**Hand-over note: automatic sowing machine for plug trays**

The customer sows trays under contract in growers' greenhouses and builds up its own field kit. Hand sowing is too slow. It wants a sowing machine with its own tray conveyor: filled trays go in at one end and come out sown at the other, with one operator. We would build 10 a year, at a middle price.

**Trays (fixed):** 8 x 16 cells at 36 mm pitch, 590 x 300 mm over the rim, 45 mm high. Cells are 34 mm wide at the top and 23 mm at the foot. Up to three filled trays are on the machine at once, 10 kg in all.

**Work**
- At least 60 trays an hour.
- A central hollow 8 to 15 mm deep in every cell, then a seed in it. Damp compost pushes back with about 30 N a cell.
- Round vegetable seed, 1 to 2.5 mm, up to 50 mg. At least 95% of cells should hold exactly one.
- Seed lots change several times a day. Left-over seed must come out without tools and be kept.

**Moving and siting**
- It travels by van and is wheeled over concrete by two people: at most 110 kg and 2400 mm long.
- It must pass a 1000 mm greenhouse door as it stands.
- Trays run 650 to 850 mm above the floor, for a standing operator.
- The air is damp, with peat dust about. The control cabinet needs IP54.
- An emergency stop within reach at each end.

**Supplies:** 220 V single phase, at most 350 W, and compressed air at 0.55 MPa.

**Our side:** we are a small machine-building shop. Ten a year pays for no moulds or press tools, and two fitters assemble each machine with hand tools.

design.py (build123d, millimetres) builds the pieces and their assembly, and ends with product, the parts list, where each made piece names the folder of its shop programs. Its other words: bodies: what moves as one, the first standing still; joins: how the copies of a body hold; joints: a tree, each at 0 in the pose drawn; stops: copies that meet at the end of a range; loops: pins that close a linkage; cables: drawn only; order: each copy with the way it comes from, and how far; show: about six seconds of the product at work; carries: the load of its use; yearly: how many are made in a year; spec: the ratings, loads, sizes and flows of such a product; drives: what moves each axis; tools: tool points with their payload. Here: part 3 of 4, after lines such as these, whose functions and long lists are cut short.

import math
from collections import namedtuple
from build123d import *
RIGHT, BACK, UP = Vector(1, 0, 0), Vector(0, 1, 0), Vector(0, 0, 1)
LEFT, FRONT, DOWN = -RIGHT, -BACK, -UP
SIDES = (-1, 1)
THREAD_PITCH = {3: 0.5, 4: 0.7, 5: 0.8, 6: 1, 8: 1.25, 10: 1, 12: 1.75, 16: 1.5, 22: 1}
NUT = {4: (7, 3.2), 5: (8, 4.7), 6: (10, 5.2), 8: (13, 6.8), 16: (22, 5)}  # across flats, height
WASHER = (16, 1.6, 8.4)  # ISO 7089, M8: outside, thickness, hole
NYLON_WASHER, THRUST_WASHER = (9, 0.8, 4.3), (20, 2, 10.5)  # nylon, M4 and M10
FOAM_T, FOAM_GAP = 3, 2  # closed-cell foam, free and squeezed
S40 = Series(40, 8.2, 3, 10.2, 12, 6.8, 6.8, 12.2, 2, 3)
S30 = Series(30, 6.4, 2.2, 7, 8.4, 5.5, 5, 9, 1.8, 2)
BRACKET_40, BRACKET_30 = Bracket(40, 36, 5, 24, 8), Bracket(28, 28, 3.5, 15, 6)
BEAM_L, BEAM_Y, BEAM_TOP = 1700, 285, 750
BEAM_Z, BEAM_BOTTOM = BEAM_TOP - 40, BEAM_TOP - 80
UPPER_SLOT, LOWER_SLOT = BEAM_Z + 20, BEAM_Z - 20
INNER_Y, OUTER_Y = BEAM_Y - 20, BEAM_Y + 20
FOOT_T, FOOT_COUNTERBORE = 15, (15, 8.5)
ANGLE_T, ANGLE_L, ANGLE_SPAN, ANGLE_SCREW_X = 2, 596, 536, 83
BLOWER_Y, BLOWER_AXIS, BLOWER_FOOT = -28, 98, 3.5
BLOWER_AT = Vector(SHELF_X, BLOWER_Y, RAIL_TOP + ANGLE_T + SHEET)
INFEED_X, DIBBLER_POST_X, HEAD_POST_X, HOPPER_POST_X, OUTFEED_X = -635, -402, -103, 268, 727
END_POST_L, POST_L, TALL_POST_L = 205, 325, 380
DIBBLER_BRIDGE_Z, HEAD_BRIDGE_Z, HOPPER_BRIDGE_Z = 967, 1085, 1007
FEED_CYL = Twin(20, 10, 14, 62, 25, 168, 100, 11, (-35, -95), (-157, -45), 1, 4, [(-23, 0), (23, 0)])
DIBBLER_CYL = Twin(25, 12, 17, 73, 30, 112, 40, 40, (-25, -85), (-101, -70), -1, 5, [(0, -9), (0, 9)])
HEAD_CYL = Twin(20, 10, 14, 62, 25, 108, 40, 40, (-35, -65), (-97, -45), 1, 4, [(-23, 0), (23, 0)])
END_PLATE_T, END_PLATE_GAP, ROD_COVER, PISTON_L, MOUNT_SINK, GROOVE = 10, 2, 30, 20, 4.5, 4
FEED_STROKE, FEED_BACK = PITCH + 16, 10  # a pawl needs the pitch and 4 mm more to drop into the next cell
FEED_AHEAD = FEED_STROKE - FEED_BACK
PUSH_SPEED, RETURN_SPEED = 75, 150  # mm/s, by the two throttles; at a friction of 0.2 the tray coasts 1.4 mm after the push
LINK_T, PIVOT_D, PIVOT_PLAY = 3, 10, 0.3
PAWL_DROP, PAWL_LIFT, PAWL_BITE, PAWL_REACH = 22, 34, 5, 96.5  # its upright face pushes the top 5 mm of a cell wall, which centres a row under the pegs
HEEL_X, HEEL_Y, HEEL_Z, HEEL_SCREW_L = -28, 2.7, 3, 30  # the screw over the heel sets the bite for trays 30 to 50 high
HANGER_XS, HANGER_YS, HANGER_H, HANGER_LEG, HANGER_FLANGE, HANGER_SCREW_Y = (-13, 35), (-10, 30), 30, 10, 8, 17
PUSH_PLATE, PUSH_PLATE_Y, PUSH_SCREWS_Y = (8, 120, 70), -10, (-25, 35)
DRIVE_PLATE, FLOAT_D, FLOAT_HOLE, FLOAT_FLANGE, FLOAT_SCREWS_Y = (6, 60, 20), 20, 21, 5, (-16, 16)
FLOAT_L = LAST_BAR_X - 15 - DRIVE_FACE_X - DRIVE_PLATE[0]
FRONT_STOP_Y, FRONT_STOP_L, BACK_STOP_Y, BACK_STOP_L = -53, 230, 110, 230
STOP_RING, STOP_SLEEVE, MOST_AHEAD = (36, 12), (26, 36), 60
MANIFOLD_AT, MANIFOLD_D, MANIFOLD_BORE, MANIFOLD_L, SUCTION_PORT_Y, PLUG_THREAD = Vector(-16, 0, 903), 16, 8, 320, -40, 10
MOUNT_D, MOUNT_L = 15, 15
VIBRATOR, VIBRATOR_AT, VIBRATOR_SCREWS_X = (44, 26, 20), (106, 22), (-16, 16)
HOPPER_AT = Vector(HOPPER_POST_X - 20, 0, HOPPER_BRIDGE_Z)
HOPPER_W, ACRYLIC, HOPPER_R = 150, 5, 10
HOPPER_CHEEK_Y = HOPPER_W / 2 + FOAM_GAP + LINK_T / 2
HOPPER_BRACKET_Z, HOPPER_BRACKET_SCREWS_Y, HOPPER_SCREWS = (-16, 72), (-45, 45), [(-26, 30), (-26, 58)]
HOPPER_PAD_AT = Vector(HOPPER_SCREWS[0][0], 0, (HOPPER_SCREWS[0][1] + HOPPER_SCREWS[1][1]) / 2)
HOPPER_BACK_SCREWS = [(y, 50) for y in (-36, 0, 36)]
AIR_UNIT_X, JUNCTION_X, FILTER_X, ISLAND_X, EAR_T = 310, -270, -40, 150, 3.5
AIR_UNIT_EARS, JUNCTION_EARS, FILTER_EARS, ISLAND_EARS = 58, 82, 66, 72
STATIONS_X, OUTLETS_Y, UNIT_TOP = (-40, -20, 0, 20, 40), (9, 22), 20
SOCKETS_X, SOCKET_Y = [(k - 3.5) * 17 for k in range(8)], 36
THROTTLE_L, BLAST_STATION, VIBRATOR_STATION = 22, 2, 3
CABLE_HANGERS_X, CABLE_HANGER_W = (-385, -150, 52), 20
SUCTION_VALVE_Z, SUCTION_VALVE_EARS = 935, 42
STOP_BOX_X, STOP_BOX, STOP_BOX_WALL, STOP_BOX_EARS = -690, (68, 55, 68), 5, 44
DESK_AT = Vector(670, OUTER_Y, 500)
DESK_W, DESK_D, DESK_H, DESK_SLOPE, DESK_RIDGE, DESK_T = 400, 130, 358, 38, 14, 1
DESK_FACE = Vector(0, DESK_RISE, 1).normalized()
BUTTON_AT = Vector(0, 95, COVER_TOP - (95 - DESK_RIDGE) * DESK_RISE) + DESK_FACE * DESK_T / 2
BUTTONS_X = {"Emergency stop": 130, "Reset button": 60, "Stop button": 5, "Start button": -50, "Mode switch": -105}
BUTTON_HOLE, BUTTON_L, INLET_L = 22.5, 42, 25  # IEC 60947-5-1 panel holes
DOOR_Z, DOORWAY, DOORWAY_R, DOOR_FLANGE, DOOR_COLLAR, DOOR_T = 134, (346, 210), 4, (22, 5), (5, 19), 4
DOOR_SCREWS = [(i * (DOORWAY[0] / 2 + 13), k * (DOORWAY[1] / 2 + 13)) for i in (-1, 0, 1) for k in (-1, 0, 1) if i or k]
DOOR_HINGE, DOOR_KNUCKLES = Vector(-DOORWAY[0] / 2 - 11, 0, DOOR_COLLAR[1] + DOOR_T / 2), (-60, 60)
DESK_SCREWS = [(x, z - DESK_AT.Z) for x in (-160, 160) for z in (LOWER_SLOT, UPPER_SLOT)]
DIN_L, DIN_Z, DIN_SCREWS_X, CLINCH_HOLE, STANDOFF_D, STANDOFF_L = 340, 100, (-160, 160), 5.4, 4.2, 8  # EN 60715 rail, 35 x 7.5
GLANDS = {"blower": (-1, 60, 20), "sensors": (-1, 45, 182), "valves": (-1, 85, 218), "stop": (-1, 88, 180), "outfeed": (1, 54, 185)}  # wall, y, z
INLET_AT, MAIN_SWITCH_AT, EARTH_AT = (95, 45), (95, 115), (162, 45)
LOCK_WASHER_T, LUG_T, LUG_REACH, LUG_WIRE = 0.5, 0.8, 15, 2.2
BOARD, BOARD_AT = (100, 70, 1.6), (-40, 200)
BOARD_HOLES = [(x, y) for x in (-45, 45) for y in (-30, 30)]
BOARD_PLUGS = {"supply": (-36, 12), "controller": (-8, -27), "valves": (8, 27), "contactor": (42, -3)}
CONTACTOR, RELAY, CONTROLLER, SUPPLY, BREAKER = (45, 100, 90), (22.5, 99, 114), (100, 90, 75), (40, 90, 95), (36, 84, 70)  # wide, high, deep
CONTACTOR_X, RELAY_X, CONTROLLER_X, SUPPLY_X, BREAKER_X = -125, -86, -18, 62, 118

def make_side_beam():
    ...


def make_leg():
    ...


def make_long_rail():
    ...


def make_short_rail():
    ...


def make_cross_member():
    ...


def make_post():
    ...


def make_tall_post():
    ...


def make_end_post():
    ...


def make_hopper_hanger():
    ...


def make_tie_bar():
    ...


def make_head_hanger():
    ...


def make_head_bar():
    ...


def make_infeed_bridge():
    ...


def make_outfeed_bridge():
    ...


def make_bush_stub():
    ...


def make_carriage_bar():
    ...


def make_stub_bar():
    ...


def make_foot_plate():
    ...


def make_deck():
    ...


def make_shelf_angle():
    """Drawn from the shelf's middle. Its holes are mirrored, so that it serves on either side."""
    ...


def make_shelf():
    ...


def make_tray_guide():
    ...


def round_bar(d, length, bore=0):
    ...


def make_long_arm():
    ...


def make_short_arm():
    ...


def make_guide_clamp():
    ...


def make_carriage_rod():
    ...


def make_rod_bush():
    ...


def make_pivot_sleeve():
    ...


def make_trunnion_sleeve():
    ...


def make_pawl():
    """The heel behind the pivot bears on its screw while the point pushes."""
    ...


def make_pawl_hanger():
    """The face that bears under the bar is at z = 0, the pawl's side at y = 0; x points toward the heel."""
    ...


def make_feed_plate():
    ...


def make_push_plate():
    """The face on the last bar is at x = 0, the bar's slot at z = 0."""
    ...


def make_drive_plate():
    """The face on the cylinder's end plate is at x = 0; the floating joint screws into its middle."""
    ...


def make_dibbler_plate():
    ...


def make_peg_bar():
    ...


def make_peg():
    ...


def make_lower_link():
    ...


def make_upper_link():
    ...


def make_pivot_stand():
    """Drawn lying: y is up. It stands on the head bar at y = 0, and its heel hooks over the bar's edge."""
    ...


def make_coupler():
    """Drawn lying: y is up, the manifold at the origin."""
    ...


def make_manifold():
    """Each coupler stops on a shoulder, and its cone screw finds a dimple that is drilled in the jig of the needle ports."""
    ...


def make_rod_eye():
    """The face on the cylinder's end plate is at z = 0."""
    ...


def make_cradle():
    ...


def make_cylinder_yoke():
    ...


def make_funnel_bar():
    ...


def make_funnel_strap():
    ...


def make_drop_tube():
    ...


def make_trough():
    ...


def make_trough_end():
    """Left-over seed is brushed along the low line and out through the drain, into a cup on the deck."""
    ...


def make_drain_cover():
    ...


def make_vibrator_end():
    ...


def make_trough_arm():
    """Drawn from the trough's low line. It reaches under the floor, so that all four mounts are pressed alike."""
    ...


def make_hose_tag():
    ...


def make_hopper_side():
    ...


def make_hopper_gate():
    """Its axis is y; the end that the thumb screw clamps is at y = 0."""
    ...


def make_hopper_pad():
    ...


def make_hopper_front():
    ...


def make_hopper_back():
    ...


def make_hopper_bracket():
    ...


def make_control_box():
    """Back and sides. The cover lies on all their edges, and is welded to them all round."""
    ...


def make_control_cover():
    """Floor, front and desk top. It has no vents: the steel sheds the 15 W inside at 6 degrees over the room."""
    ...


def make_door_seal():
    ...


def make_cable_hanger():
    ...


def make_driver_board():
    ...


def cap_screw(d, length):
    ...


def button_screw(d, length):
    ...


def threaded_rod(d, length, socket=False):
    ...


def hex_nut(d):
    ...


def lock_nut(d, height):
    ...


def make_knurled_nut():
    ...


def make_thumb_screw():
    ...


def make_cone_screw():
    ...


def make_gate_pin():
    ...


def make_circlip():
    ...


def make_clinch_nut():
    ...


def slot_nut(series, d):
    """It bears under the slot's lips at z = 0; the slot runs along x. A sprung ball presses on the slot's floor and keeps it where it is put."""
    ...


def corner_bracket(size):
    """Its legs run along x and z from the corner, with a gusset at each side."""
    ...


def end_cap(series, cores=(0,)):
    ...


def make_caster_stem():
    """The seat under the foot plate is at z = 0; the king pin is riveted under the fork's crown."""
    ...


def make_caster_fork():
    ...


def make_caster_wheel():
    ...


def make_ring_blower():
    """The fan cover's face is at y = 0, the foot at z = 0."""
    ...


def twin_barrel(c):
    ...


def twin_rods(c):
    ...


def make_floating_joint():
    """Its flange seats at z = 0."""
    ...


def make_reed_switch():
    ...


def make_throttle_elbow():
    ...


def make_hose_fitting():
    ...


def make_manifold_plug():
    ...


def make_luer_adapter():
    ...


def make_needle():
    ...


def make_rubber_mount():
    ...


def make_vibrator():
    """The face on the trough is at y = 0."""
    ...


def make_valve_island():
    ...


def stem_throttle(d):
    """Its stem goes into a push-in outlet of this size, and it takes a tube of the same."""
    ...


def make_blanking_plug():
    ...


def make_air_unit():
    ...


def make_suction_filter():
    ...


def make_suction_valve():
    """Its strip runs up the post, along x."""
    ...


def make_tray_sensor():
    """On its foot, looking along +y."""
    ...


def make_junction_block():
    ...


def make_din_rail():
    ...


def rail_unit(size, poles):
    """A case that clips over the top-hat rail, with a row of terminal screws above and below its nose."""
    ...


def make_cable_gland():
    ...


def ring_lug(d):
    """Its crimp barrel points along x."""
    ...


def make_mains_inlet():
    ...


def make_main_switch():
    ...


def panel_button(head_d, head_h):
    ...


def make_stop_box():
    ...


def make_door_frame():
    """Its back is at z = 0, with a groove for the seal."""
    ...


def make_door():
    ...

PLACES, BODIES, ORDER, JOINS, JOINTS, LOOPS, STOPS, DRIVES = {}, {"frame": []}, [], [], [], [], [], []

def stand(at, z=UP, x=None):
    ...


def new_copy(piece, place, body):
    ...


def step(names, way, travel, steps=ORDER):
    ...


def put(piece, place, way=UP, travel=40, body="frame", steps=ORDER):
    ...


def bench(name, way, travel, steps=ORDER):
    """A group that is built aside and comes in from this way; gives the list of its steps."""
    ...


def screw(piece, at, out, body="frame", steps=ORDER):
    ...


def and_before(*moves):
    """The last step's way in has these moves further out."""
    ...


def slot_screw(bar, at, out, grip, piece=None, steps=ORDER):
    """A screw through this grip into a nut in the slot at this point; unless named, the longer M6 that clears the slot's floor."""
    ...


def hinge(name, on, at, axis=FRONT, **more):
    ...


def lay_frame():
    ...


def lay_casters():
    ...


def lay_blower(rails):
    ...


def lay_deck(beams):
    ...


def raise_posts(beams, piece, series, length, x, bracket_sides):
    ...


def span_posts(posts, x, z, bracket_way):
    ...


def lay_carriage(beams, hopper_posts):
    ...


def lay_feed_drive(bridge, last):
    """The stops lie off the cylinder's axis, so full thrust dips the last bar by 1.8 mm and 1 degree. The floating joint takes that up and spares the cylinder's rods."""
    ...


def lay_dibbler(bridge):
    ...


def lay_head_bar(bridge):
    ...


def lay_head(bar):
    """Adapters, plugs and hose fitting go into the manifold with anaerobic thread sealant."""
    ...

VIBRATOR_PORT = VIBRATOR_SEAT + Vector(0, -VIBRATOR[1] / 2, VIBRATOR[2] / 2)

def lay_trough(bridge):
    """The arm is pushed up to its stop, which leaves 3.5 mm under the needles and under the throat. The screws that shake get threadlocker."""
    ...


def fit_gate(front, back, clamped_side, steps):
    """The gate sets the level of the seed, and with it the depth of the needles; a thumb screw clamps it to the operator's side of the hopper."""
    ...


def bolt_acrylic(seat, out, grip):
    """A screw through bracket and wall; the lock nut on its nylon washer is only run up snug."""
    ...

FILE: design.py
def lay_hopper(bridge):
    bracket = put("Hopper bracket", Pos(HOPPER_AT), LEFT)
    for y in HOPPER_BRACKET_SCREWS_Y:
        slot_screw(bridge, HOPPER_AT + BACK * y, LEFT, LINK_T)
    for side in SIDES:  # self-adhesive
        pad = HOPPER_AT + HOPPER_PAD_AT + BACK * side * (HOPPER_W / 2 + FOAM_GAP - FOAM_T / 2)
        JOINS.append([put("Hopper pad", stand(pad, FRONT, RIGHT), FRONT * side, 10), bracket, "glue"])
    steps = bench("hopper", UP, 260)
    near, far = [stand(HOPPER_AT + BACK * side * (HOPPER_W - ACRYLIC) / 2, FRONT, RIGHT) for side in SIDES]
    sides = [put("Hopper side", near, steps=steps)]
    walls = [put(piece, Pos(HOPPER_AT), BACK, steps=steps) for piece in ("Hopper front", "Hopper back")]
    sides.append(put("Hopper side", far, BACK, steps=steps))
    JOINS.extend([wall, side, "glue"] for wall in walls for side in sides)  # solvent cement
    fit_gate(*walls, sides[1], steps)
    for y, z in HOPPER_BACK_SCREWS:
        bolt_acrylic(HOPPER_AT + Vector(0, y, z), RIGHT, LINK_T + ACRYLIC)
    for side in SIDES:
        for x, z in HOPPER_SCREWS:
            bolt_acrylic(HOPPER_AT + Vector(x, side * (HOPPER_CHEEK_Y + LINK_T / 2), z), BACK * side, LINK_T + FOAM_GAP + ACRYLIC)


def behind_beam(x):
    return Vector(x, OUTER_Y, LOWER_SLOT)


def valve_outlet(station, outlet):
    return behind_beam(ISLAND_X + STATIONS_X[station]) + Vector(0, OUTLETS_Y[outlet], UNIT_TOP)


THROTTLED = {BLAST_STATION: "Blast throttle", VIBRATOR_STATION: "Vibrator throttle"}
SUCTION_VALVE_AT = Vector(HEAD_POST_X + 20, BEAM_Y, SUCTION_VALVE_Z)
TRAY_SENSORS = [Vector(-12, -BEAM_Y, BEAM_TOP), Vector(-545, BEAM_Y, BEAM_TOP), Vector(838, BEAM_Y, BEAM_TOP)]
SPARE_SEAT = Vector(-322, -BEAM_Y, BEAM_TOP)  # a screw parked in the slot


def lay_units(beams, head_posts):
    for piece, x, ears in (("Valve island", ISLAND_X, ISLAND_EARS), ("Air unit", AIR_UNIT_X, AIR_UNIT_EARS), ("Suction filter", FILTER_X, FILTER_EARS), ("Junction block", JUNCTION_X, JUNCTION_EARS), ("Stop box", STOP_BOX_X, STOP_BOX_EARS)):
        put(piece, Pos(behind_beam(x)), BACK)
        for side in SIDES:
            slot_screw(beams[1], behind_beam(x + side * ears), BACK, EAR_T)
    put("Emergency stop", stand(behind_beam(STOP_BOX_X) + BACK * STOP_BOX[1], BACK), BACK, 50)
    for station, throttle in THROTTLED.items():
        JOINS.extend([put(piece, Pos(valve_outlet(station, outlet)), UP, 15), "Valve island-1", "press"] for outlet, piece in enumerate(("Blanking plug", throttle)))
    for x in CABLE_HANGERS_X:
        put("Cable hanger", Pos(behind_beam(x)), BACK)
        slot_screw(beams[1], behind_beam(x), BACK, ANGLE_T)
    put("Suction valve", stand(SUCTION_VALVE_AT, BACK, UP), RIGHT)
    for side in SIDES:
        slot_screw(head_posts[1], SUCTION_VALVE_AT + UP * side * SUCTION_VALVE_EARS, RIGHT, EAR_T)
    for seat in TRAY_SENSORS:
        side = 1 if seat.Y > 0 else -1
        put("Tray sensor", stand(seat, UP, LEFT * side))
        slot_screw(beams[side], seat, UP, EAR_T)
    put("Washer M8", Pos(SPARE_SEAT))
    slot_screw(beams[-1], SPARE_SEAT, UP, WASHER[1], "Screw M8x12")


def in_desk(x, y, z):
    return DESK_AT + Vector(x, y, z)


def earth_point(seat, out, d, ways, steps=ORDER):
    """A serrated washer on bare metal, and a lug for each way; gives the stack's height and where the wires start."""
    put(f"Lock washer M{d}", stand(seat, out), out, 15, steps=steps)
    wires = []
    for k, way in enumerate(ways):
        lug = seat + out * (LOCK_WASHER_T + k * LUG_T)
        put(f"Earth lug M{d}", stand(lug, out, way), out, 15, steps=steps)
        wires.append(("frame", lug + out * LUG_WIRE + way * LUG_REACH, way))
    return LOCK_WASHER_T + len(ways) * LUG_T, wires


def fit_in_panel(piece, seat, out, length=BUTTON_L):
    """A switch or plug with a seal under its bezel, and its ring behind the panel."""
    put(piece, stand(seat, out, RIGHT if out.X == 0 else BACK), out, length + 8)
    put("Button ring", stand(seat - out * DESK_T, -out), -out, length + 3)


def fit_door(cover, nuts):
    place = stand(in_desk(0, DESK_D + DESK_T, DOOR_Z), BACK, LEFT)
    JOINS.append([put("Door seal", place * Pos(0, 0, FOAM_T / 2), BACK, 10), cover, "glue"])  # self-adhesive
    pair = [new_copy("Door frame", place, "frame"), new_copy("Door", place, "door")]
    step(pair, BACK, 30)
    for nut in nuts:
        seat = nut + BACK * (DESK_T + DOOR_FLANGE[1])
        put("Nylon washer", stand(seat, BACK), BACK, 25)
        screw("Button screw M4x10", seat + BACK * NYLON_WASHER[1], BACK)
    hinge("door", "frame", (place * Pos(DOOR_HINGE + BACK * DOOR_KNUCKLES[0])).position, DOWN, range=[0, 180], holds_by=pair)


def lay_desk(beam):
    """The switches sit in the fixed top, so that no lead crosses to the door. The four screws into the beam get sealant."""
    steps = bench("control box", BACK, 40)
    box = put("Control box", Pos(DESK_AT), steps=steps)
    posts = [(BOARD_AT[0] + x, BOARD_AT[1] + z) for x, z in BOARD_HOLES]
    studs = [(x, DIN_Z) for x in DIN_SCREWS_X]
    for piece, spots in (("Standoff", posts), ("Stud", studs), ("Earth stud", [EARTH_AT])):
        JOINS.extend([put(piece, stand(in_desk(x, 0, z), BACK), FRONT, 15, steps=steps), box, "press"] for x, z in spots)
    steps = bench("desk cover", BACK, DESK_D + 10, steps)
    cover = put("Control cover", Pos(DESK_AT), steps=steps)
    nuts = [in_desk(x, DESK_D, DOOR_Z + z) for x, z in DOOR_SCREWS]
    JOINS.extend([put("Clinch nut", stand(nut, FRONT), FRONT, 5, steps=steps), cover, "press"] for nut in nuts)
    JOINS.append([cover, box, "weld"])  # TIG, along all outside corners
    *plain, bonded = [in_desk(x, 0, z) for x, z in DESK_SCREWS]
    for seat in plain:
        slot_screw(beam, seat, BACK, DESK_T)
    stack, frame_earth = earth_point(bonded + BACK * DESK_T, BACK, 6, [Vector(1, 0, -1).normalized()])  # the anodising is scraped off under its slot nut
    slot_screw(beam, bonded, BACK, DESK_T + stack)
    stud = in_desk(EARTH_AT[0], DESK_T, EARTH_AT[1])
    stack, earth = earth_point(stud, BACK, 4, (UP, LEFT, Vector(1, 0, 1).normalized()))
    put("Nut M4", stand(stud + BACK * stack, BACK), BACK, 15)
    for piece, x in BUTTONS_X.items():
        fit_in_panel(piece, DESK_AT + BUTTON_AT + RIGHT * x, DESK_FACE)
        and_before(DOWN * 70, BACK * DESK_D)
    for side, y, z in GLANDS.values():
        out = RIGHT * side
        put("Cable gland", stand(in_desk(side * DESK_W / 2, y, z), out), out, 10)
        put("Gland nut", stand(in_desk(side * (DESK_W / 2 - DESK_T), y, z), -out), -out, 10)
        and_before(Vector(-side * 50, 0, DOOR_Z - z), BACK * DESK_D)
    steps = bench("switchgear", BACK, DESK_D + 10)
    rail = put("DIN rail", Pos(in_desk(0, DESK_T, DIN_Z)), steps=steps)
    for piece, x in (("Contactor", CONTACTOR_X), ("Safety relay", RELAY_X), ("Controller", CONTROLLER_X), ("Power supply", SUPPLY_X), ("Breaker", BREAKER_X)):
        JOINS.append([put(piece, Pos(in_desk(x, DESK_T, DIN_Z)), BACK, 10, steps=steps), rail, "snap"])
    for x, z in studs:
        put("Nut M4", stand(in_desk(x, DESK_T + 1, z), BACK), BACK, 15)
    put("Driver board", stand(in_desk(BOARD_AT[0], STANDOFF_L, BOARD_AT[1]), BACK, LEFT), BACK, DESK_D)
    for x, z in posts:
        screw("Screw M3x6", in_desk(x, STANDOFF_L + BOARD[2], z), BACK)
    fit_in_panel("Mains inlet", in_desk(DESK_W / 2, *INLET_AT), RIGHT, INLET_L)
    fit_in_panel("Main switch", in_desk(DESK_W / 2, *MAIN_SWITCH_AT), RIGHT)
    fit_door(cover, nuts)
    return earth + frame_earth


BEAMS, RAILS = lay_frame()
lay_casters()
lay_blower(RAILS)
lay_deck(BEAMS)
DIBBLER_POSTS = raise_posts(BEAMS, "Post", S40, POST_L, DIBBLER_POST_X, [LEFT, RIGHT])
HEAD_POSTS = raise_posts(BEAMS, "Tall post", S40, TALL_POST_L, HEAD_POST_X, [LEFT])
HOPPER_POSTS = raise_posts(BEAMS, "Post", S40, POST_L, HOPPER_POST_X, [LEFT, RIGHT])
FEED_LEADS = lay_feed_drive(*lay_carriage(BEAMS, HOPPER_POSTS))
DIBBLER_LEADS = lay_dibbler(span_posts(DIBBLER_POSTS, DIBBLER_POST_X, DIBBLER_BRIDGE_Z, UP))
HEAD_BRIDGE = span_posts(HEAD_POSTS, HEAD_POST_X, HEAD_BRIDGE_Z, DOWN)
HOPPER_BRIDGE = span_posts(HOPPER_POSTS, HOPPER_POST_X, HOPPER_BRIDGE_Z, UP)
lay_trough(HOPPER_BRIDGE)
HEAD_LEADS = lay_head(lay_head_bar(HEAD_BRIDGE))
lay_hopper(HOPPER_BRIDGE)
lay_units(BEAMS, HEAD_POSTS)
EARTH_LUGS = lay_desk(BEAMS[1])


# ---------------------------------------------------------------- tubes and wires

CABLES = []
ORANGE, TURQUOISE, RED, BLUE = "#ff6a10 plastic", "#25b5c0 plastic", "#c8302a plastic", "#2a5fb0 plastic"
SHEATH, GREY, BROWN, EARTH = "black rubber", "grey plastic", "#6b3f1d plastic", "#7fb52a plastic"


def end(at, out, body="frame"):
    return body, Vector(at), out


def run(d, finish, first, corners, last, sweep=8):
    """A line from end to end; each corner is rounded over at most sweep diameters to either side."""
    points = [first[1], *map(Vector, corners), last[1]]
    legs = [b - a for a, b in zip(points, points[1:])]
    turns = [0, *(math.tan(math.radians(a.get_angle(b)) / 2) for a, b in zip(legs, legs[1:])), 0]
    through = [first]
    for k, (before, after) in enumerate(zip(legs, legs[1:]), 1):
        reach = min(sweep * d, before.length * turns[k] / (turns[k - 1] + turns[k]), after.length * turns[k] / (turns[k] + turns[k + 1]))
        for way, side in ((before.normalized(), -1), (after.normalized(), 1)):
            point = points[k] + way * side * reach
            if min((point - through[-1][1]).length, (point - last[1]).length) > d:
                through.append(("frame", point, way))
    CABLES.append({"d": d, "finish": finish, "through": [*through, (last[0], last[1], -last[2])]})


def ahead(lead, length):
    return lead[1] + lead[2] * length


def to_valve(d, finish, lead, corners, station, outlet, level, sweep=10):
    port = end(valve_outlet(station, outlet) + UP * THROTTLE_L * (station in THROTTLED), UP)
    run(d, finish, lead, [*corners, (port[1].X, port[1].Y, level)], port, sweep)


def to_junction(lead, corners, socket, level, finish=SHEATH):
    plug = end(behind_beam(JUNCTION_X + SOCKETS_X[socket]) + Vector(0, SOCKET_Y, UNIT_TOP), UP)
    run(2.8, finish, lead, [ahead(lead, 12), *corners, (plug[1].X, plug[1].Y, level)], plug, 12)


def run_tubes():
    tail, nose = DIBBLER_LEADS.ports
    to_valve(6, ORANGE, tail, [ahead(tail, 22), (-442, 215, 1066), (-432, 314, 1000), (-432, 314, 735)], 0, 0, 735)
    to_valve(6, TURQUOISE, nose, [ahead(nose, 24), (-465, 120, 1055), (-455, 215, 1074), (-442, 327, 1000), (-442, 327, 735)], 0, 1, 735)
    tail, nose = HEAD_LEADS.ports
    to_valve(6, TURQUOISE, tail, [ahead(tail, 24), (-70, 105, 1050), (-77, 314, 1005), (-100, 314, 745)], 1, 0, 745)
    to_valve(6, ORANGE, nose, [ahead(nose, 55), (-56, 140, 1046), (-77, 327, 1020), (-90, 327, 745)], 1, 1, 745)
    tail, nose = FEED_LEADS.ports
    to_valve(6, TURQUOISE, tail, [ahead(tail, 26), (672, 150, 945), (668, 255, 915), (640, 280, 790), (400, 285, 783), (325, 314, 780)], 4, 0, 780)
    to_valve(6, RED, nose, [ahead(nose, 26), (715, 160, 962), (655, 245, 940), (620, 290, 805), (400, 296, 795), (320, 327, 795)], 4, 1, 790)
    vibrator = end(VIBRATOR_PORT + UP * 20, UP)
    to_valve(10, ORANGE, vibrator, [ahead(vibrator, 135), (90, 20, 1028), (95, 327, 830)], VIBRATOR_STATION, 1, 790, sweep=3.6)
    blast = end(SUCTION_VALVE_AT + Vector(24, 18, 15), BACK)
    to_valve(6, BLUE, blast, [ahead(blast, 27), (-30, 330, 905), (-22, 327, 760)], BLAST_STATION, 1, 760)
    run(8, BLUE, end(behind_beam(AIR_UNIT_X) + Vector(-46, 18, -30), LEFT), [], end(behind_beam(ISLAND_X) + Vector(60, 18, -30), RIGHT))
    # suction: needles, valve, filter, blower
    manifold, valve = end(MANIFOLD_AT + Vector(0, SUCTION_PORT_Y, MANIFOLD_D / 2 + 20), UP, "needle bar"), end(SUCTION_VALVE_AT + Vector(24, 0, 30), UP)
    CABLES.append({"d": 10, "finish": ORANGE, "through": [manifold, ("frame", (0, 70, 1120), BACK), ("frame", (-30, 220, 1085), Vector(-0.3, 0.8, -0.5)), ("frame", valve[1], DOWN)]})
    valve, inlet = end(SUCTION_VALVE_AT + Vector(24, 18, -15), BACK), end(behind_beam(FILTER_X) + Vector(0, 52, 10), UP)
    run(10, ORANGE, valve, [ahead(valve, 54), ahead(inlet, 70)], inlet)
    outlet, stub = end(behind_beam(FILTER_X) + Vector(0, 35, -135), DOWN), end(BLOWER_AT + Vector(-45, 265, 45), BACK)
    run(20, GREY, outlet, [ahead(outlet, 80), ahead(stub, 100)], stub)


def run_sensor_leads():
    tail, nose = DIBBLER_LEADS.switches
    to_junction(tail, [(-479, 75, 960), (-430, 130, 970), (-426, 341, 970), (-426, 341, 732)], 1, 732)
    to_junction(nose, [(-479, 75, 948), (-430, 130, 962), (-426, 336, 962), (-418, 341, 740)], 2, 740)
    tail, nose = HEAD_LEADS.switches
    to_junction(tail, [(-110, 0, 1035), (-150, 15, 1060), (-135, 90, 1075), (-128, 341, 1075), (-128, 341, 762)], 3, 762)
    to_junction(nose, [(-64, 70, 1015), (-100, 110, 1030), (-134, 130, 1060), (-134, 336, 1068), (-134, 341, 768)], 4, 768)
    tail, nose = FEED_LEADS.switches
    to_junction(tail, [(640, 100, 958), (660, 250, 905), (630, 270, 780), (400, 274, 778), (335, 341, 765), (290, 341, 736)], 6, 736)
    to_junction(nose, [(700, 100, 935), (678, 255, 900), (660, 297, 778), (420, 299, 776), (345, 346, 758), (295, 346, 728)], 7, 728)
    near, far, _ = TRAY_SENSORS
    to_junction(end(near + Vector(10, 0, 16), LEFT), [(-60, -270, 756), (-90, -258, 762), (-95, -255, 850), (-98, -170, 872), (-98, 240, 872), (-140, 255, 865), (-140, 346, 850), (-140, 346, 748)], 5, 748, GREY)
    to_junction(end(far + Vector(-17, 12, 12), BACK), [(-540, 341, 726)], 0, 726, GREY)


def terminal(x, size, across, way, y=45):
    return end(in_desk(x + across, y, DIN_Z + way.Z * size[1] / 2), way)


def board_plug(name, pin=0):
    x, z = BOARD_PLUGS[name]
    return end(in_desk(BOARD_AT[0] - x - pin, STANDOFF_L + BOARD[2], BOARD_AT[1] + z), BACK)


def button_terminal(piece):
    return end(DESK_AT + BUTTON_AT + RIGHT * BUTTONS_X[piece] - DESK_FACE * BUTTON_L, -DESK_FACE)

def gland(name, inward):
    side, y, z = GLANDS[name]
    return in_desk(side * (DESK_W / 2 - inward), y, z)


def jumper(d, finish, first, last, first_rise, last_rise):
    run(d, finish, first, [ahead(first, first_rise), ahead(last, last_rise)], last)


def run_mains_wires():
    def behind_panel(at, length, across, up):
        return end(in_desk(DESK_W / 2 - length, at[0] + across, at[1] + up), LEFT)

    for pole, finish in zip(SIDES, (BROWN, BLUE)):
        jumper(2.5, finish, behind_panel(INLET_AT, INLET_L, 5 * pole, 4), behind_panel(MAIN_SWITCH_AT, BUTTON_L, 5 * pole, -5), 32, 15)
        out, into = behind_panel(MAIN_SWITCH_AT, BUTTON_L, 5 * pole, 5), terminal(BREAKER_X, BREAKER, 9 * pole, UP)
        run(2.5, finish, out, [ahead(out, 31 - 9 * pole), ahead(out, 31 - 9 * pole) + UP * 44, ahead(into, 22)], into)
        jumper(2.5, finish, terminal(BREAKER_X, BREAKER, 9 * pole, DOWN), terminal(SUPPLY_X, SUPPLY, -6 * pole, DOWN), 19 + 3 * pole, 16 + 3 * pole)
        out, into = terminal(BREAKER_X, BREAKER, 9 * pole, DOWN, 28 + 3 * pole), terminal(CONTACTOR_X, CONTACTOR, -11 + 6 * pole, UP, 28 + 3 * pole)
        run(2.5, finish, out, [ahead(out, 24), in_desk(-157, 28 + 3 * pole, 34), in_desk(-157, 28 + 3 * pole, 164), ahead(into, 14)], into)
    mains, onward, to_frame, frame = EARTH_LUGS
    inlet = behind_panel(INLET_AT, INLET_L, 0, -6)
    run(2.5, EARTH, to_frame, [ahead(to_frame, 14), in_desk(188, 8, 150), ahead(frame, 20) + BACK * 4], frame)
    run(2.5, EARTH, inlet, [ahead(inlet, 14), in_desk(EARTH_AT[0], 45, 76), ahead(mains, 15)], mains)
    motor_earth = terminal(CONTACTOR_X, CONTACTOR, 12, DOWN, GLANDS["blower"][1])
    run(2.5, EARTH, onward, [ahead(onward, 20), in_desk(100, 10, 10), ahead(motor_earth, 40)], motor_earth)
    motor, blower = terminal(CONTACTOR_X, CONTACTOR, 0, DOWN, GLANDS["blower"][1]), end(BLOWER_AT + Vector(35, 120, BLOWER_AXIS + 82), RIGHT)
    run(7, SHEATH, motor, [ahead(motor, 30), gland("blower", 5), gland("blower", -90), ahead(blower, 90)], blower, 6)


def run_stop_circuit():
    def relay(across, way, y):
        return terminal(RELAY_X, RELAY, across, way, y)

    jumper(3, RED, terminal(SUPPLY_X, SUPPLY, 15, UP, 65), relay(7, UP, 65), 25, 20)
    jumper(2, RED, relay(0, UP, 30), board_plug("supply", -1.25), 40, 25)
    jumper(2, BLUE, terminal(SUPPLY_X, SUPPLY, 5, UP), board_plug("supply", 1.25), 45, 32)
    jumper(3, GREY, relay(7, DOWN, 45), terminal(CONTROLLER_X, CONTROLLER, -40, DOWN), 11, 15)
    jumper(4, GREY, button_terminal("Emergency stop"), relay(7, UP, 88), 24, 55)
    jumper(3, GREY, button_terminal("Reset button"), relay(0, UP, 76), 16, 70)
    into, station = relay(-7, UP, GLANDS["stop"][1]), end(behind_beam(STOP_BOX_X) + Vector(0, STOP_BOX[1] / 2, -11), DOWN)
    under_beam = [(x, BEAM_Y, BEAM_BOTTOM - 4) for x in (395, -470)]
    run(5, GREY, into, [ahead(into, GLANDS["stop"][2] - DIN_Z - RELAY[1] / 2), gland("stop", -75), (395, 345, 655), *under_beam, (-545, 322, 605), ahead(station, 74)], station, 5)


def run_control_wires():
    jumper(3, RED, terminal(SUPPLY_X, SUPPLY, -15, UP), terminal(CONTROLLER_X, CONTROLLER, 45, UP), 14, 14)
    outputs = terminal(CONTROLLER_X, CONTROLLER, -14, UP)
    run(5, GREY, outputs, [ahead(outputs, 28)], board_plug("controller"))
    jumper(3, GREY, board_plug("contactor"), terminal(CONTACTOR_X, CONTACTOR, 17, UP, 20), 11, 25)
    for piece, across in (("Stop button", 23), ("Start button", -2), ("Mode switch", -28)):
        jumper(3, GREY, button_terminal(piece), terminal(CONTROLLER_X, CONTROLLER, across, UP, 54), 12, 45)
    inputs, trunk = terminal(CONTROLLER_X, CONTROLLER, -40, UP), end(behind_beam(JUNCTION_X) + Vector(55, 25, -15), DOWN)
    run(7, SHEATH, inputs, [ahead(inputs, 37), gland("sensors", -62), (400, 400, 520), (-150, 400, 520), ahead(trunk, 80)], trunk, 4)
    inputs, sensor = terminal(CONTROLLER_X, CONTROLLER, 36, UP, 54), end(TRAY_SENSORS[2] + Vector(-10, 0, 16), RIGHT)
    run(4, GREY, inputs, [ahead(inputs, 40), gland("outfeed", -50), (890, BEAM_Y, 700), ahead(sensor, 42)], sensor, 5)
    valves, island = board_plug("valves"), end(behind_beam(ISLAND_X) + Vector(0, 16, -75), DOWN)
    run(6, SHEATH, valves, [ahead(valves, 75), gland("valves", 40), gland("valves", -55), (410, 415, 535), (200, 400, 535), ahead(island, 70)], island, 4)
    dump, spare = end(behind_beam(AIR_UNIT_X) + Vector(-24, 24, -90), DOWN), end(island[1] + RIGHT * 40, DOWN)
    jumper(4, SHEATH, spare, dump, 35, 20)
    coil, spare = end(SUCTION_VALVE_AT + Vector(76, 16, 0), BACK), end(island[1] + LEFT * 40, DOWN)
    run(4, SHEATH, spare, [ahead(spare, 25), (40, 355, 590), (30, 355, 800), ahead(coil, 45)], coil)


run_sensor_leads()
run_tubes()
run_mains_wires()
run_stop_circuit()
run_control_wires()


# ---------------------------------------------------------------- parts list

PROFILE, MACHINED = ("aluminium 6063-T6", "aluminium"), ("aluminium 6061-T6", "aluminium")
STAINLESS, ZINC_STEEL = ("stainless steel 304", "stainless steel"), ("mild steel S235", "zinc steel")
ACETAL, CLEAR, BLACK = ("acetal (POM)", "white plastic"), ("acrylic", "clear"), ("PA6", "black plastic")
PAINTED, SWITCHGEAR = ("steel DC01", "#cfcda4 paint"), ("PC-ABS V0", "light grey plastic")
CASTER = "swivel castor 100 mm with brake, M12 stem"
DOOR = "service door IP65 with frame, lip seal and key latch, for a 346 x 210 cut-out"


def made(folder, material, finish):
    return {"folder": folder, "material": material, "finish": finish}


def bought(name, material, finish, grams, *threads):
    return {"bought": name, "material": material, "finish": finish, "grams": grams, **({"threads": list(threads)} if threads else {})}


def thread(d, start, end, male=False):
    """From point to point, or from height to height on the z axis."""
    start, end = [p if isinstance(p, tuple) else (0, 0, p) for p in (start, end)]
    return {"male": male, "d": d, "pitch": THREAD_PITCH[d], "from": start, "to": end}


def cylinder_name(c):
    return f"twin-rod air cylinder TN{c.bore} x {c.stroke}"


def barrel_entry(c, grams):
    wall = c.port_side * c.width / 2
    return bought(cylinder_name(c), "aluminium 6063-T6", "#e4e2dc paint", grams, *[thread(5, (x, wall, 0), (x, wall - 5 * c.port_side, 0)) for x in c.ports])


def rods_entry(c, grams):
    plate = c.out + END_PLATE_GAP
    return bought(cylinder_name(c), "steel C45", "chrome", grams, *[thread(c.plate_screw, (plate + END_PLATE_T, y, z), (plate, y, z)) for y, z in c.plate_holes])


VIBRATOR_THREADS = [*[thread(4, (x, 0, 0), (x, -9, 0)) for x in VIBRATOR_SCREWS_X], thread(6, (0, -VIBRATOR[1] / 2, VIBRATOR[2] / 2), (0, -VIBRATOR[1] / 2, VIBRATOR[2] / 2 - 6))]
BUTTON_THREAD = thread(22, 0, -BUTTON_L, male=True)
SUCTION_MOUTH = MANIFOLD_AT + Vector(0, SUCTION_PORT_Y, MANIFOLD_D / 2 + 18)


def pawls(angle):
    return {f"pawl {k}": angle for k in range(1, 9)}


SOW_ROW = [
    {"move": {"dibbler": DIBBLER_CYL.stroke, "head": HEAD_CYL.stroke / 2}, "seconds": 0.5},
    {"move": {"feed": FEED_AHEAD, "head": HEAD_CYL.stroke}, "seconds": round(math.pi / 2 * FEED_STROKE / PUSH_SPEED, 1)},
    {"move": {"dibbler": 0}, "seconds": 0.5},
    {"move": {"feed": 0, "head": HEAD_CYL.stroke / 3, **pawls(4)}, "seconds": 0.6},
    {"move": {"feed": -FEED_BACK, "head": 0, **pawls(0)}, "seconds": 0.4},
]


def copies(piece, shape):
    return [place * shape for place in PLACES[piece]]


if __name__ == "__main__":
    assembly = Compound(children=[
        *copies("Side beam", make_side_beam()),  # Side beam
        *copies("Leg", make_leg()),  # Leg
        *copies("Long rail", make_long_rail()),  # Long rail
        *copies("Short rail", make_short_rail()),  # Short rail
        *copies("Cross member", make_cross_member()),  # Cross member
        *copies("Post", make_post()),  # Post
        *copies("Tall post", make_tall_post()),  # Tall post
        *copies("End post", make_end_post()),  # End post
        *copies("Head hanger", make_head_hanger()),  # Head hanger
        *copies("Hopper hanger", make_hopper_hanger()),  # Hopper hanger
        *copies("Head bar", make_head_bar()),  # Head bar
        *copies("Infeed bridge", make_infeed_bridge()),  # Infeed bridge
        *copies("Outfeed bridge", make_outfeed_bridge()),  # Outfeed bridge
        *copies("Bush stub", make_bush_stub()),  # Bush stub
        *copies("Carriage bar", make_carriage_bar()),  # Carriage bar
        *copies("Stub bar", make_stub_bar()),  # Stub bar
        *copies("Tie bar", make_tie_bar()),  # Tie bar
        *copies("Foot plate", make_foot_plate()),  # Foot plate
        *copies("Guide clamp", make_guide_clamp()),  # Guide clamp
        *copies("Pawl hanger", make_pawl_hanger()),  # Pawl hanger
        *copies("Feed plate", make_feed_plate()),  # Feed plate
        *copies("Push plate", make_push_plate()),  # Push plate
        *copies("Dibbler plate", make_dibbler_plate()),  # Dibbler plate
        *copies("Peg bar", make_peg_bar()),  # Peg bar
        *copies("Pivot stand", make_pivot_stand()),  # Pivot stand
        *copies("Cradle", make_cradle()),  # Cradle
        *copies("Funnel bar", make_funnel_bar()),  # Funnel bar
        *copies("Deck", make_deck()),  # Deck
        *copies("Shelf angle", make_shelf_angle()),  # Shelf angle
        *copies("Shelf", make_shelf()),  # Shelf
        *copies("Tray guide", make_tray_guide()),  # Tray guide
        *copies("Long arm", make_long_arm()),  # Long arm
        *copies("Short arm", make_short_arm()),  # Short arm
        *copies("Carriage rod", make_carriage_rod()),  # Carriage rod
        *copies("Pawl", make_pawl()),  # Pawl
        *copies("Lower link", make_lower_link()),  # Lower link
        *copies("Upper link", make_upper_link()),  # Upper link
        *copies("Cylinder yoke", make_cylinder_yoke()),  # Cylinder yoke
        *copies("Funnel strap", make_funnel_strap()),  # Funnel strap
        *copies("Trough", make_trough()),  # Trough
        *copies("Trough end", make_trough_end()),  # Trough end
        *copies("Vibrator end", make_vibrator_end()),  # Vibrator end
        *copies("Trough arm", make_trough_arm()),  # Trough arm
        *copies("Cable hanger", make_cable_hanger()),  # Cable hanger
        *copies("Rod bush", make_rod_bush()),  # Rod bush
        *copies("Peg", make_peg()),  # Peg
        *copies("Rod eye", make_rod_eye()),  # Rod eye
        *copies("Hopper side", make_hopper_side()),  # Hopper side
        *copies("Hopper front", make_hopper_front()),  # Hopper front
        *copies("Hopper back", make_hopper_back()),  # Hopper back
        *copies("Coupler", make_coupler()),  # Coupler
        *copies("Pivot sleeve", make_pivot_sleeve()),  # Pivot sleeve
        *copies("Manifold", make_manifold()),  # Manifold
        *copies("Drop tube", make_drop_tube()),  # Drop tube
        *copies("Hose tag", make_hose_tag()),  # Hose tag
        *copies("Hopper bracket", make_hopper_bracket()),  # Hopper bracket
        *copies("Control box", make_control_box()),  # Control box
        *copies("Control cover", make_control_cover()),  # Control cover
        *copies("Driver board", make_driver_board()),  # Driver board
        *copies("Drive plate", make_drive_plate()),  # Drive plate
        *copies("Trunnion sleeve", make_trunnion_sleeve()),  # Trunnion sleeve
        *copies("Drain cover", make_drain_cover()),  # Drain cover
        *copies("Hopper gate", make_hopper_gate()),  # Hopper gate
        *copies("Hopper pad", make_hopper_pad()),  # Hopper pad
        *copies("Door seal", make_door_seal()),  # Door seal
        *copies("Screw M8x12", cap_screw(8, 12)),  # Screw M8x12
        *copies("Screw M8x16", cap_screw(8, 16)),  # Screw M8x16
        *copies("Screw M8x20", cap_screw(8, 20)),  # Screw M8x20
        *copies("Screw M8x25", cap_screw(8, 25)),  # Screw M8x25
        *copies("Screw M6x12", cap_screw(6, 12)),  # Screw M6x12
        *copies("Screw M6x16", cap_screw(6, 16)),  # Screw M6x16
        *copies("Screw M6x18", cap_screw(6, 18)),  # Screw M6x18
        *copies("Screw M6x20", cap_screw(6, 20)),  # Screw M6x20
        *copies("Screw M6x25", cap_screw(6, 25)),  # Screw M6x25
        *copies("Screw M5x12", cap_screw(5, 12)),  # Screw M5x12
        *copies("Screw M5x30", cap_screw(5, 30)),  # Screw M5x30
        *copies("Screw M5x35", cap_screw(5, 35)),  # Screw M5x35
        *copies("Screw M4x30", cap_screw(4, 30)),  # Screw M4x30
        *copies("Screw M4x35", cap_screw(4, 35)),  # Screw M4x35
        *copies("Screw M3x6", cap_screw(3, 6)),  # Screw M3x6
        *copies("Button screw M8x20", button_screw(8, 20)),  # Button screw M8x20
        *copies("Button screw M4x8", button_screw(4, 8)),  # Button screw M4x8
        *copies("Button screw M4x10", button_screw(4, 10)),  # Button screw M4x10
        *copies("Button screw M4x12", button_screw(4, 12)),  # Button screw M4x12
        *copies("Button screw M4x16", button_screw(4, 16)),  # Button screw M4x16
        *copies("Button screw M6x10", button_screw(6, 10)),  # Button screw M6x10
        *copies("Set screw M5x6", threaded_rod(5, 6, socket=True)),  # Set screw M5x6
        *copies("Set screw M5x30", threaded_rod(5, HEEL_SCREW_L, socket=True)),  # Set screw M5x30
        *copies("Set screw M6x16", threaded_rod(6, 16, socket=True)),  # Set screw M6x16
        *copies("Cone screw M5x8", make_cone_screw()),  # Cone screw M5x8
        *copies("Thumb screw", make_thumb_screw()),  # Thumb screw
        *copies("Knurled nut", make_knurled_nut()),  # Knurled nut
        *copies("Gate pin", make_gate_pin()),  # Gate pin
        *copies("Nut M4", hex_nut(4)),  # Nut M4
        *copies("Nut M5", hex_nut(5)),  # Nut M5
        *copies("Nut M6", hex_nut(6)),  # Nut M6
        *copies("Nut M8", hex_nut(8)),  # Nut M8
        *copies("Front stop rod", threaded_rod(8, FRONT_STOP_L)),  # Front stop rod
        *copies("Back stop rod", threaded_rod(6, BACK_STOP_L)),  # Back stop rod
        *copies("Washer M8", round_bar(*WASHER)),  # Washer M8
        *copies("Nylon washer", round_bar(*NYLON_WASHER)),  # Nylon washer
        *copies("Thrust washer", round_bar(*THRUST_WASHER)),  # Thrust washer
        *copies("Clinch nut", make_clinch_nut()),  # Clinch nut
        *copies("Standoff", round_bar(STANDOFF_D, STANDOFF_L, 3)),  # Standoff
        *copies("Stud", round_bar(4, 12)),  # Stud
        *copies("Mount stud", round_bar(4, 6)),  # Mount stud
        *copies("Earth stud", round_bar(4, 12)),  # Earth stud
        *copies("Lock washer M6", round_bar(11, LOCK_WASHER_T, 6.4)),  # Lock washer M6
        *copies("Earth lug M6", ring_lug(6)),  # Earth lug M6
        *copies("Lock nut M8", lock_nut(8, 9.2)),  # Lock nut M8
        *copies("Lock nut M4", lock_nut(4, 5)),  # Lock nut M4
        *copies("Circlip", make_circlip()),  # Circlip
        *copies("Blast throttle", stem_throttle(6)),  # Blast throttle
        *copies("Vibrator throttle", stem_throttle(10)),  # Vibrator throttle
        *copies("Blanking plug", make_blanking_plug()),  # Blanking plug
        *copies("Lock washer M4", round_bar(8, LOCK_WASHER_T, 4.3)),  # Lock washer M4
        *copies("Earth lug M4", ring_lug(4)),  # Earth lug M4
        *copies("Cable gland", make_cable_gland()),  # Cable gland
        *copies("Gland nut", hex_nut(16)),  # Gland nut
        *copies("Slot nut 40 M8", slot_nut(S40, 8)),  # Slot nut 40 M8
        *copies("Slot nut 40 M6", slot_nut(S40, 6)),  # Slot nut 40 M6
        *copies("Slot nut 30 M6", slot_nut(S30, 6)),  # Slot nut 30 M6
        *copies("Bracket 40", corner_bracket(BRACKET_40)),  # Bracket 40
        *copies("Bracket 30", corner_bracket(BRACKET_30)),  # Bracket 30
        *copies("Beam cap", end_cap(S40, (-20, 20))),  # Beam cap
        *copies("Cap 40", end_cap(S40)),  # Cap 40
        *copies("Cap 30", end_cap(S30)),  # Cap 30
        *copies("Caster stem", make_caster_stem()),  # Caster stem
        *copies("Caster fork", make_caster_fork()),  # Caster fork
        *copies("Caster wheel", make_caster_wheel()),  # Caster wheel
        *copies("Ring blower", make_ring_blower()),  # Ring blower
        *copies("Stop ring", round_bar(*STOP_RING, 8)),  # Stop ring
        *copies("Stop sleeve", round_bar(*STOP_SLEEVE, 6)),  # Stop sleeve
        *copies("Feed barrel", twin_barrel(FEED_CYL)),  # Feed barrel
        *copies("Feed rods", twin_rods(FEED_CYL)),  # Feed rods
        *copies("Dibbler barrel", twin_barrel(DIBBLER_CYL)),  # Dibbler barrel
        *copies("Dibbler rods", twin_rods(DIBBLER_CYL)),  # Dibbler rods
        *copies("Head barrel", twin_barrel(HEAD_CYL)),  # Head barrel
        *copies("Head rods", twin_rods(HEAD_CYL)),  # Head rods
        *copies("Floating joint", make_floating_joint()),  # Floating joint
        *copies("Reed switch", make_reed_switch()),  # Reed switch
        *copies("Throttle elbow", make_throttle_elbow()),  # Throttle elbow
        *copies("Hose fitting", make_hose_fitting()),  # Hose fitting
        *copies("Manifold plug", make_manifold_plug()),  # Manifold plug
        *copies("Luer adapter", make_luer_adapter()),  # Luer adapter
        *copies("Needle", make_needle()),  # Needle
        *copies("Rubber mount", make_rubber_mount()),  # Rubber mount
        *copies("Vibrator", make_vibrator()),  # Vibrator
        *copies("Valve island", make_valve_island()),  # Valve island
        *copies("Air unit", make_air_unit()),  # Air unit
        *copies("Suction filter", make_suction_filter()),  # Suction filter
        *copies("Suction valve", make_suction_valve()),  # Suction valve
        *copies("Tray sensor", make_tray_sensor()),  # Tray sensor
        *copies("Junction block", make_junction_block()),  # Junction block
        *copies("DIN rail", make_din_rail()),  # DIN rail
        *copies("Contactor", rail_unit(CONTACTOR, 4)),  # Contactor
        *copies("Safety relay", rail_unit(RELAY, 3)),  # Safety relay
        *copies("Controller", rail_unit(CONTROLLER, 14)),  # Controller
        *copies("Power supply", rail_unit(SUPPLY, 4)),  # Power supply
        *copies("Breaker", rail_unit(BREAKER, 2)),  # Breaker
        *copies("Mains inlet", make_mains_inlet()),  # Mains inlet
        *copies("Main switch", make_main_switch()),  # Main switch
        *copies("Emergency stop", panel_button(40, 30)),  # Emergency stop
        *copies("Stop box", make_stop_box()),  # Stop box
        *copies("Reset button", panel_button(22, 16)),  # Reset button
        *copies("Stop button", panel_button(22, 16)),  # Stop button
        *copies("Start button", panel_button(22, 16)),  # Start button
        *copies("Mode switch", panel_button(22, 20)),  # Mode switch
        *copies("Button ring", round_bar(29, 6, 22)),  # Button ring
        *copies("Door frame", make_door_frame()),  # Door frame
        *copies("Door", make_door()),  # Door
    ])

product = {
    "name": "Pneumatic needle seeder for plug trays",
    "yearly": 10,
    "pieces": {
        "Side beam": made("side_beam", *PROFILE),
        "Leg": made("leg", *PROFILE),
        "Long rail": made("long_rail", *PROFILE),
        "Short rail": made("short_rail", *PROFILE),
        "Cross member": made("cross_member", *PROFILE),
        "Post": made("post", *PROFILE),
        "Tall post": made("tall_post", *PROFILE),
        "End post": made("end_post", *PROFILE),
        "Head hanger": made("head_hanger", *PROFILE),
        "Hopper hanger": made("hopper_hanger", *PROFILE),
        "Head bar": made("head_bar", *PROFILE),
        "Infeed bridge": made("infeed_bridge", *PROFILE),
        "Outfeed bridge": made("outfeed_bridge", *PROFILE),
        "Bush stub": made("bush_stub", *PROFILE),
        "Carriage bar": made("carriage_bar", *PROFILE),
        "Stub bar": made("stub_bar", *PROFILE),
        "Tie bar": made("tie_bar", *PROFILE),
        "Foot plate": made("foot_plate", *MACHINED),
        "Guide clamp": made("guide_clamp", *MACHINED),
        "Pawl hanger": {**made("pawl_hanger", *MACHINED), "threads": [thread(6, (0, 0, PAWL_DROP), (0, HANGER_LEG, PAWL_DROP))]},
        "Feed plate": made("feed_plate", *MACHINED),
        "Push plate": {**made("push_plate", *MACHINED), "threads": [thread(8, (-PUSH_PLATE[0], FRONT_STOP_Y, 0), (0, FRONT_STOP_Y, 0))]},
        "Dibbler plate": made("dibbler_plate", *MACHINED),
        "Peg bar": made("peg_bar", *MACHINED),
        "Pivot stand": made("pivot_stand", *MACHINED),
        "Cradle": made("cradle", *MACHINED),
        "Funnel bar": made("funnel_bar", *MACHINED),
        "Deck": made("deck", *STAINLESS),
        "Shelf angle": made("shelf_angle", *STAINLESS),
        "Shelf": made("shelf", *STAINLESS),
        "Tray guide": made("tray_guide", *STAINLESS),
        "Long arm": made("long_arm", *STAINLESS),
        "Short arm": made("short_arm", *STAINLESS),
        "Carriage rod": made("carriage_rod", *STAINLESS),
        "Pawl": made("pawl", *STAINLESS),
        "Lower link": made("lower_link", *STAINLESS),
        "Upper link": made("upper_link", *STAINLESS),
        "Cylinder yoke": made("cylinder_yoke", *STAINLESS),
        "Funnel strap": made("funnel_strap", *STAINLESS),
        "Trough": made("trough", *STAINLESS),
        "Trough end": made("trough_end", *STAINLESS),
        "Vibrator end": made("vibrator_end", *STAINLESS),
        "Trough arm": made("trough_arm", "aluminium 5052-H32", "aluminium"),
        "Cable hanger": made("cable_hanger", *STAINLESS),
        "Rod bush": made("rod_bush", *ACETAL),
        "Peg": made("peg", *ACETAL),
        "Rod eye": made("rod_eye", *ACETAL),
        "Hopper side": made("hopper_side", *CLEAR),
        "Hopper front": made("hopper_front", *CLEAR),
        "Hopper back": made("hopper_back", *CLEAR),
        "Coupler": made("coupler", "aluminium 6061-T6", "bronze"),
        "Pivot sleeve": made("pivot_sleeve", "phosphor bronze", "bronze"),
        "Manifold": made("manifold", "brass C360", "brass"),
        "Drop tube": made("drop_tube", *CLEAR),
        "Hose tag": made("hose_tag", "card", "#eadb9c plastic"),
        "Hopper bracket": made("hopper_bracket", "aluminium 5052-H32", "aluminium"),
        "Control box": made("control_box", *PAINTED),
        "Control cover": made("control_cover", *PAINTED),
        "Driver board": made("driver_board", "FR4", "green plastic"),
        "Drive plate": {**made("drive_plate", *STAINLESS), "threads": [thread(6, (0, 0, 0), (DRIVE_PLATE[0], 0, 0))]},
        "Trunnion sleeve": made("trunnion_sleeve", "phosphor bronze", "bronze"),
        "Drain cover": made("drain_cover", *STAINLESS),
        "Hopper gate": made("hopper_gate", *MACHINED),
        "Hopper pad": made("hopper_pad", "foam", "light grey plastic"),
        "Door seal": made("door_seal", "foam", "black rubber"),
        "Screw M8x12": {"bought": "ISO4762 M8x12", "finish": "zinc steel"},
        "Screw M8x16": {"bought": "ISO4762 M8x16", "finish": "zinc steel"},
        "Screw M8x20": {"bought": "ISO4762 M8x20", "finish": "zinc steel"},
        "Screw M8x25": {"bought": "ISO4762 M8x25", "finish": "zinc steel"},
        "Screw M6x12": {"bought": "ISO4762 M6x12", "finish": "zinc steel"},
        "Screw M6x16": {"bought": "ISO4762 M6x16", "finish": "zinc steel"},
        "Screw M6x18": {"bought": "ISO4762 M6x18", "finish": "zinc steel"},
        "Screw M6x20": {"bought": "ISO4762 M6x20", "finish": "zinc steel"},
        "Screw M6x25": {"bought": "ISO4762 M6x25", "finish": "zinc steel"},
        "Screw M5x12": {"bought": "ISO4762 M5x12", "finish": "zinc steel"},
        "Screw M5x30": {"bought": "ISO4762 M5x30", "finish": "zinc steel"},
        "Screw M5x35": {"bought": "ISO4762 M5x35", "finish": "zinc steel"},
        "Screw M4x30": {"bought": "ISO4762 M4x30", "finish": "zinc steel"},
        "Screw M4x35": {"bought": "ISO4762 M4x35", "finish": "zinc steel"},
        "Screw M3x6": {"bought": "ISO4762 M3x6", "finish": "zinc steel"},
        "Button screw M8x20": {"bought": "ISO7380 M8x20", "finish": "zinc steel"},
        "Button screw M4x8": {"bought": "ISO7380 M4x8", "finish": "zinc steel"},
        "Button screw M4x10": {"bought": "ISO7380 M4x10", "finish": "zinc steel"},
        "Button screw M4x12": {"bought": "ISO7380 M4x12", "finish": "zinc steel"},
        "Button screw M4x16": {"bought": "ISO7380 M4x16", "finish": "zinc steel"},
        "Button screw M6x10": {"bought": "ISO7380 M6x10", "finish": "zinc steel"},
        "Set screw M5x6": {"bought": "ISO4026 M5x6"},
        "Set screw M5x30": {"bought": "ISO4026 M5x30", "finish": "stainless steel"},
        "Set screw M6x16": {"bought": "ISO4026 M6x16"},
        "Cone screw M5x8": bought("cone-point set screw M5 x 8, ISO 4027", *STAINLESS, 0.8, thread(5, 0, -6, male=True)),
        "Thumb screw": bought("knurled thumb screw M4 x 16, DIN 464", *STAINLESS, 9, thread(4, 0, -16, male=True)),
        "Knurled nut": {"bought": "DIN466 M4"},
        "Gate pin": {"bought": "ISO2338 4x30"},
        "Nut M4": {"bought": "ISO4032 M4"},
        "Nut M5": {"bought": "ISO4032 M5"},
        "Nut M6": {"bought": "ISO4032 M6"},
        "Nut M8": {"bought": "ISO4032 M8"},
        "Front stop rod": {"bought": f"ROD M8x{FRONT_STOP_L}"},
        "Back stop rod": {"bought": f"ROD M6x{BACK_STOP_L}"},
        "Washer M8": {"bought": "ISO7089 M8"},
        "Nylon washer": {"bought": "NYLON M4"},
        "Thrust washer": {"bought": "NYLON M10"},
        "Clinch nut": {"bought": "CLINCH M4"},
        "Standoff": {"bought": "STANDOFF M3x8"},
        "Stud": {"bought": "STUD M4x12"},
        "Mount stud": {"bought": "STUD M4x6"},
        "Earth stud": {"bought": "STUD M4x12"},
        "Lock washer M6": bought("serrated lock washer 6.4 x 11", *ZINC_STEEL, 0.25),
        "Earth lug M6": bought("tinned crimp ring lug M6, 1.5 mm2", "copper", "zinc steel", 1),
        "Lock nut M8": {"bought": "ISO7040 M8"},
        "Lock nut M4": {"bought": "ISO10511 M4"},
        "Circlip": bought("circlip DIN 471, 14 x 1", "spring steel", "blackened steel", 0.7),
        "Blast throttle": bought("plug-in throttle with lock nut, 6 mm", *BLACK, 10),
        "Vibrator throttle": bought("plug-in throttle with lock nut, 10 mm", *BLACK, 20),
        "Blanking plug": bought("blanking plug for a 6 mm push-in outlet", *BLACK, 1),
        "Lock washer M4": bought("serrated lock washer DIN 6798 A 4.3", *ZINC_STEEL, 0.2),
        "Earth lug M4": bought("tinned crimp ring lug M4, 1.5 mm2", "copper", "zinc steel", 1),
        "Cable gland": {"bought": "GLAND M16"},
        "Gland nut": bought("gland lock nut M16 x 1.5", "PA6", "grey plastic", 2, thread(16, 0, NUT[16][1])),
        "Slot nut 40 M8": bought("spring-ball T-slot nut M8, 40 series", *ZINC_STEEL, 14, thread(8, 0, -7)),
        "Slot nut 40 M6": bought("spring-ball T-slot nut M6, 40 series", *ZINC_STEEL, 15, thread(6, 0, -7)),
        "Slot nut 30 M6": bought("spring-ball T-slot nut M6, 30 series", *ZINC_STEEL, 5, thread(6, 0, -5)),
        "Bracket 40": bought("die-cast corner bracket, 40 series", "aluminium A380", "aluminium", 42),
        "Bracket 30": bought("die-cast corner bracket, 30 series", "aluminium A380", "aluminium", 18),
        "Beam cap": bought("profile end cap 40 x 80", *BLACK, 14),
        "Cap 40": bought("profile end cap 40 x 40", *BLACK, 7),
        "Cap 30": bought("profile end cap 30 x 30", *BLACK, 4),
        "Caster stem": bought(CASTER, *ZINC_STEEL, 150, thread(12, 0, FOOT_T, male=True)),
        "Caster fork": bought(CASTER, *ZINC_STEEL, 380),
        "Caster wheel": bought(CASTER, "PP", "#8f968f plastic", 200),
        "Ring blower": bought("ring blower 220 V 200 W, 7 kPa, with thermal cut-out", "aluminium A380", "#b9bec4 paint", 6500),
        "Stop ring": bought("urethane stop ring 36 x 12 with M8 insert", "TPU", "#c8504e plastic", 20, thread(8, 0, STOP_RING[1])),
        "Stop sleeve": bought("urethane stop 26 x 36 with M6 insert", "TPU", "#d9706c plastic", 26, thread(6, 0, STOP_SLEEVE[1])),
        "Feed barrel": barrel_entry(FEED_CYL, 520),
        "Feed rods": rods_entry(FEED_CYL, 240),
        "Dibbler barrel": barrel_entry(DIBBLER_CYL, 480),
        "Dibbler rods": rods_entry(DIBBLER_CYL, 230),
        "Head barrel": barrel_entry(HEAD_CYL, 330),
        "Head rods": rods_entry(HEAD_CYL, 160),
        "Floating joint": bought("short floating joint M6 with flange, 500 N, 4 degrees and 2 mm of float", *ZINC_STEEL, 60, thread(6, FLOAT_L, FLOAT_L + DRIVE_PLATE[0] - 0.5, male=True)),
        "Reed switch": bought("clip-in reed switch 24 V for a 4 mm cylinder groove", *BLACK, 3),
        "Throttle elbow": bought("exhaust throttle elbow M5, 6 mm push-in", *BLACK, 8, thread(5, 0, -4, male=True)),
        "Hose fitting": bought("push-in fitting M6 with seal, 10 mm hose", "brass C360", "brass", 12, thread(6, 0, -6, male=True)),
        "Manifold plug": bought("DIN 908 screw plug M10 x 1", "brass C360", "brass", 8, thread(10, 0, -8, male=True)),
        "Luer adapter": bought("male Luer slip adapter M5", "brass C360", "chrome", 3, thread(5, 0, -4, male=True)),
        "Needle": bought("blunt needle 18 G x 25 on a Luer hub", "PP", "#a9b8b0 plastic", 1),
        "Rubber mount": bought("rubber mount 15 x 15 with two M4 inserts", "rubber NR", "black rubber", 7, thread(4, 0, 6), thread(4, MOUNT_L, MOUNT_L - 6)),
        "Vibrator": bought("air piston vibrator, 0.2 to 0.6 MPa", "aluminium 6061-T6", "#e2cf8e paint", 70, *VIBRATOR_THREADS),
        "Valve island": bought("valve island, five 5/2 solenoid valves 24 V 2.5 W", "aluminium 6061-T6", "aluminium", 950),
        "Air unit": bought("filter-regulator with gauge and soft-start dump valve 24 V 3 W", "aluminium A380", "grey paint", 620),
        "Suction filter": bought("suction filter with bleed valve and gauge, 0 to 10 kPa", "PC", "light grey plastic", 380),
        "Suction valve": bought("3/2 vacuum solenoid valve 24 V 4 W", "aluminium A380", "#e6e4d6 paint", 300),
        "Tray sensor": bought("diffuse optical sensor 24 V on its foot", "zinc", "zinc steel", 45),
        "Junction block": bought("sensor junction block, eight keyed M8 sockets", *BLACK, 160),
        "DIN rail": bought("top-hat rail EN 60715 35 x 7.5 x 340", *ZINC_STEEL, 120),
        "Contactor": bought("contactor 9 A, coil 24 V 2.4 W, with overload relay 1.6 A and earth terminal", *SWITCHGEAR, 420),
        "Safety relay": bought("two-channel safety relay 24 V 2 W with monitored reset, contacts 6 A", "PA6 V0", "yellow plastic", 170),
        "Controller": bought("programmable controller 24 V 5 W, 14 inputs, 10 transistor outputs", *SWITCHGEAR, 380),
        "Power supply": bought("rail power supply 220 V to 24 V 60 W", *SWITCHGEAR, 330),
        "Breaker": bought("two-pole circuit breaker 6 A with 30 mA residual-current trip", *SWITCHGEAR, 220),
        "Mains inlet": bought("locking mains inlet 250 V 16 A with earth, IP67", "PA6 V0", "black plastic", 30, thread(22, 0, -INLET_L, male=True)),
        "Main switch": bought("two-pole rotary main switch 250 V 16 A, lockable, IP65", "PA6 V0", "black plastic", 90, BUTTON_THREAD),
        "Emergency stop": bought("latching emergency stop switch 22 mm, two normally closed contacts 6 A, IP65", "PA6 V0", "red plastic", 60, BUTTON_THREAD),
        "Stop box": bought("one-hole button box IP65 with cable gland", "PC V0", "yellow plastic", 110, thread(22, (0, STOP_BOX[1], 0), (0, STOP_BOX[1] - STOP_BOX_WALL, 0))),
        "Reset button": bought("push button switch 22 mm, normally open, IP65", "PA6 V0", "blue plastic", 35, BUTTON_THREAD),
        "Stop button": bought("push button switch 22 mm, normally closed, IP65", "PA6 V0", "red plastic", 35, BUTTON_THREAD),
        "Start button": bought("push button switch 22 mm, normally open, IP65", "PA6 V0", "green plastic", 35, BUTTON_THREAD),
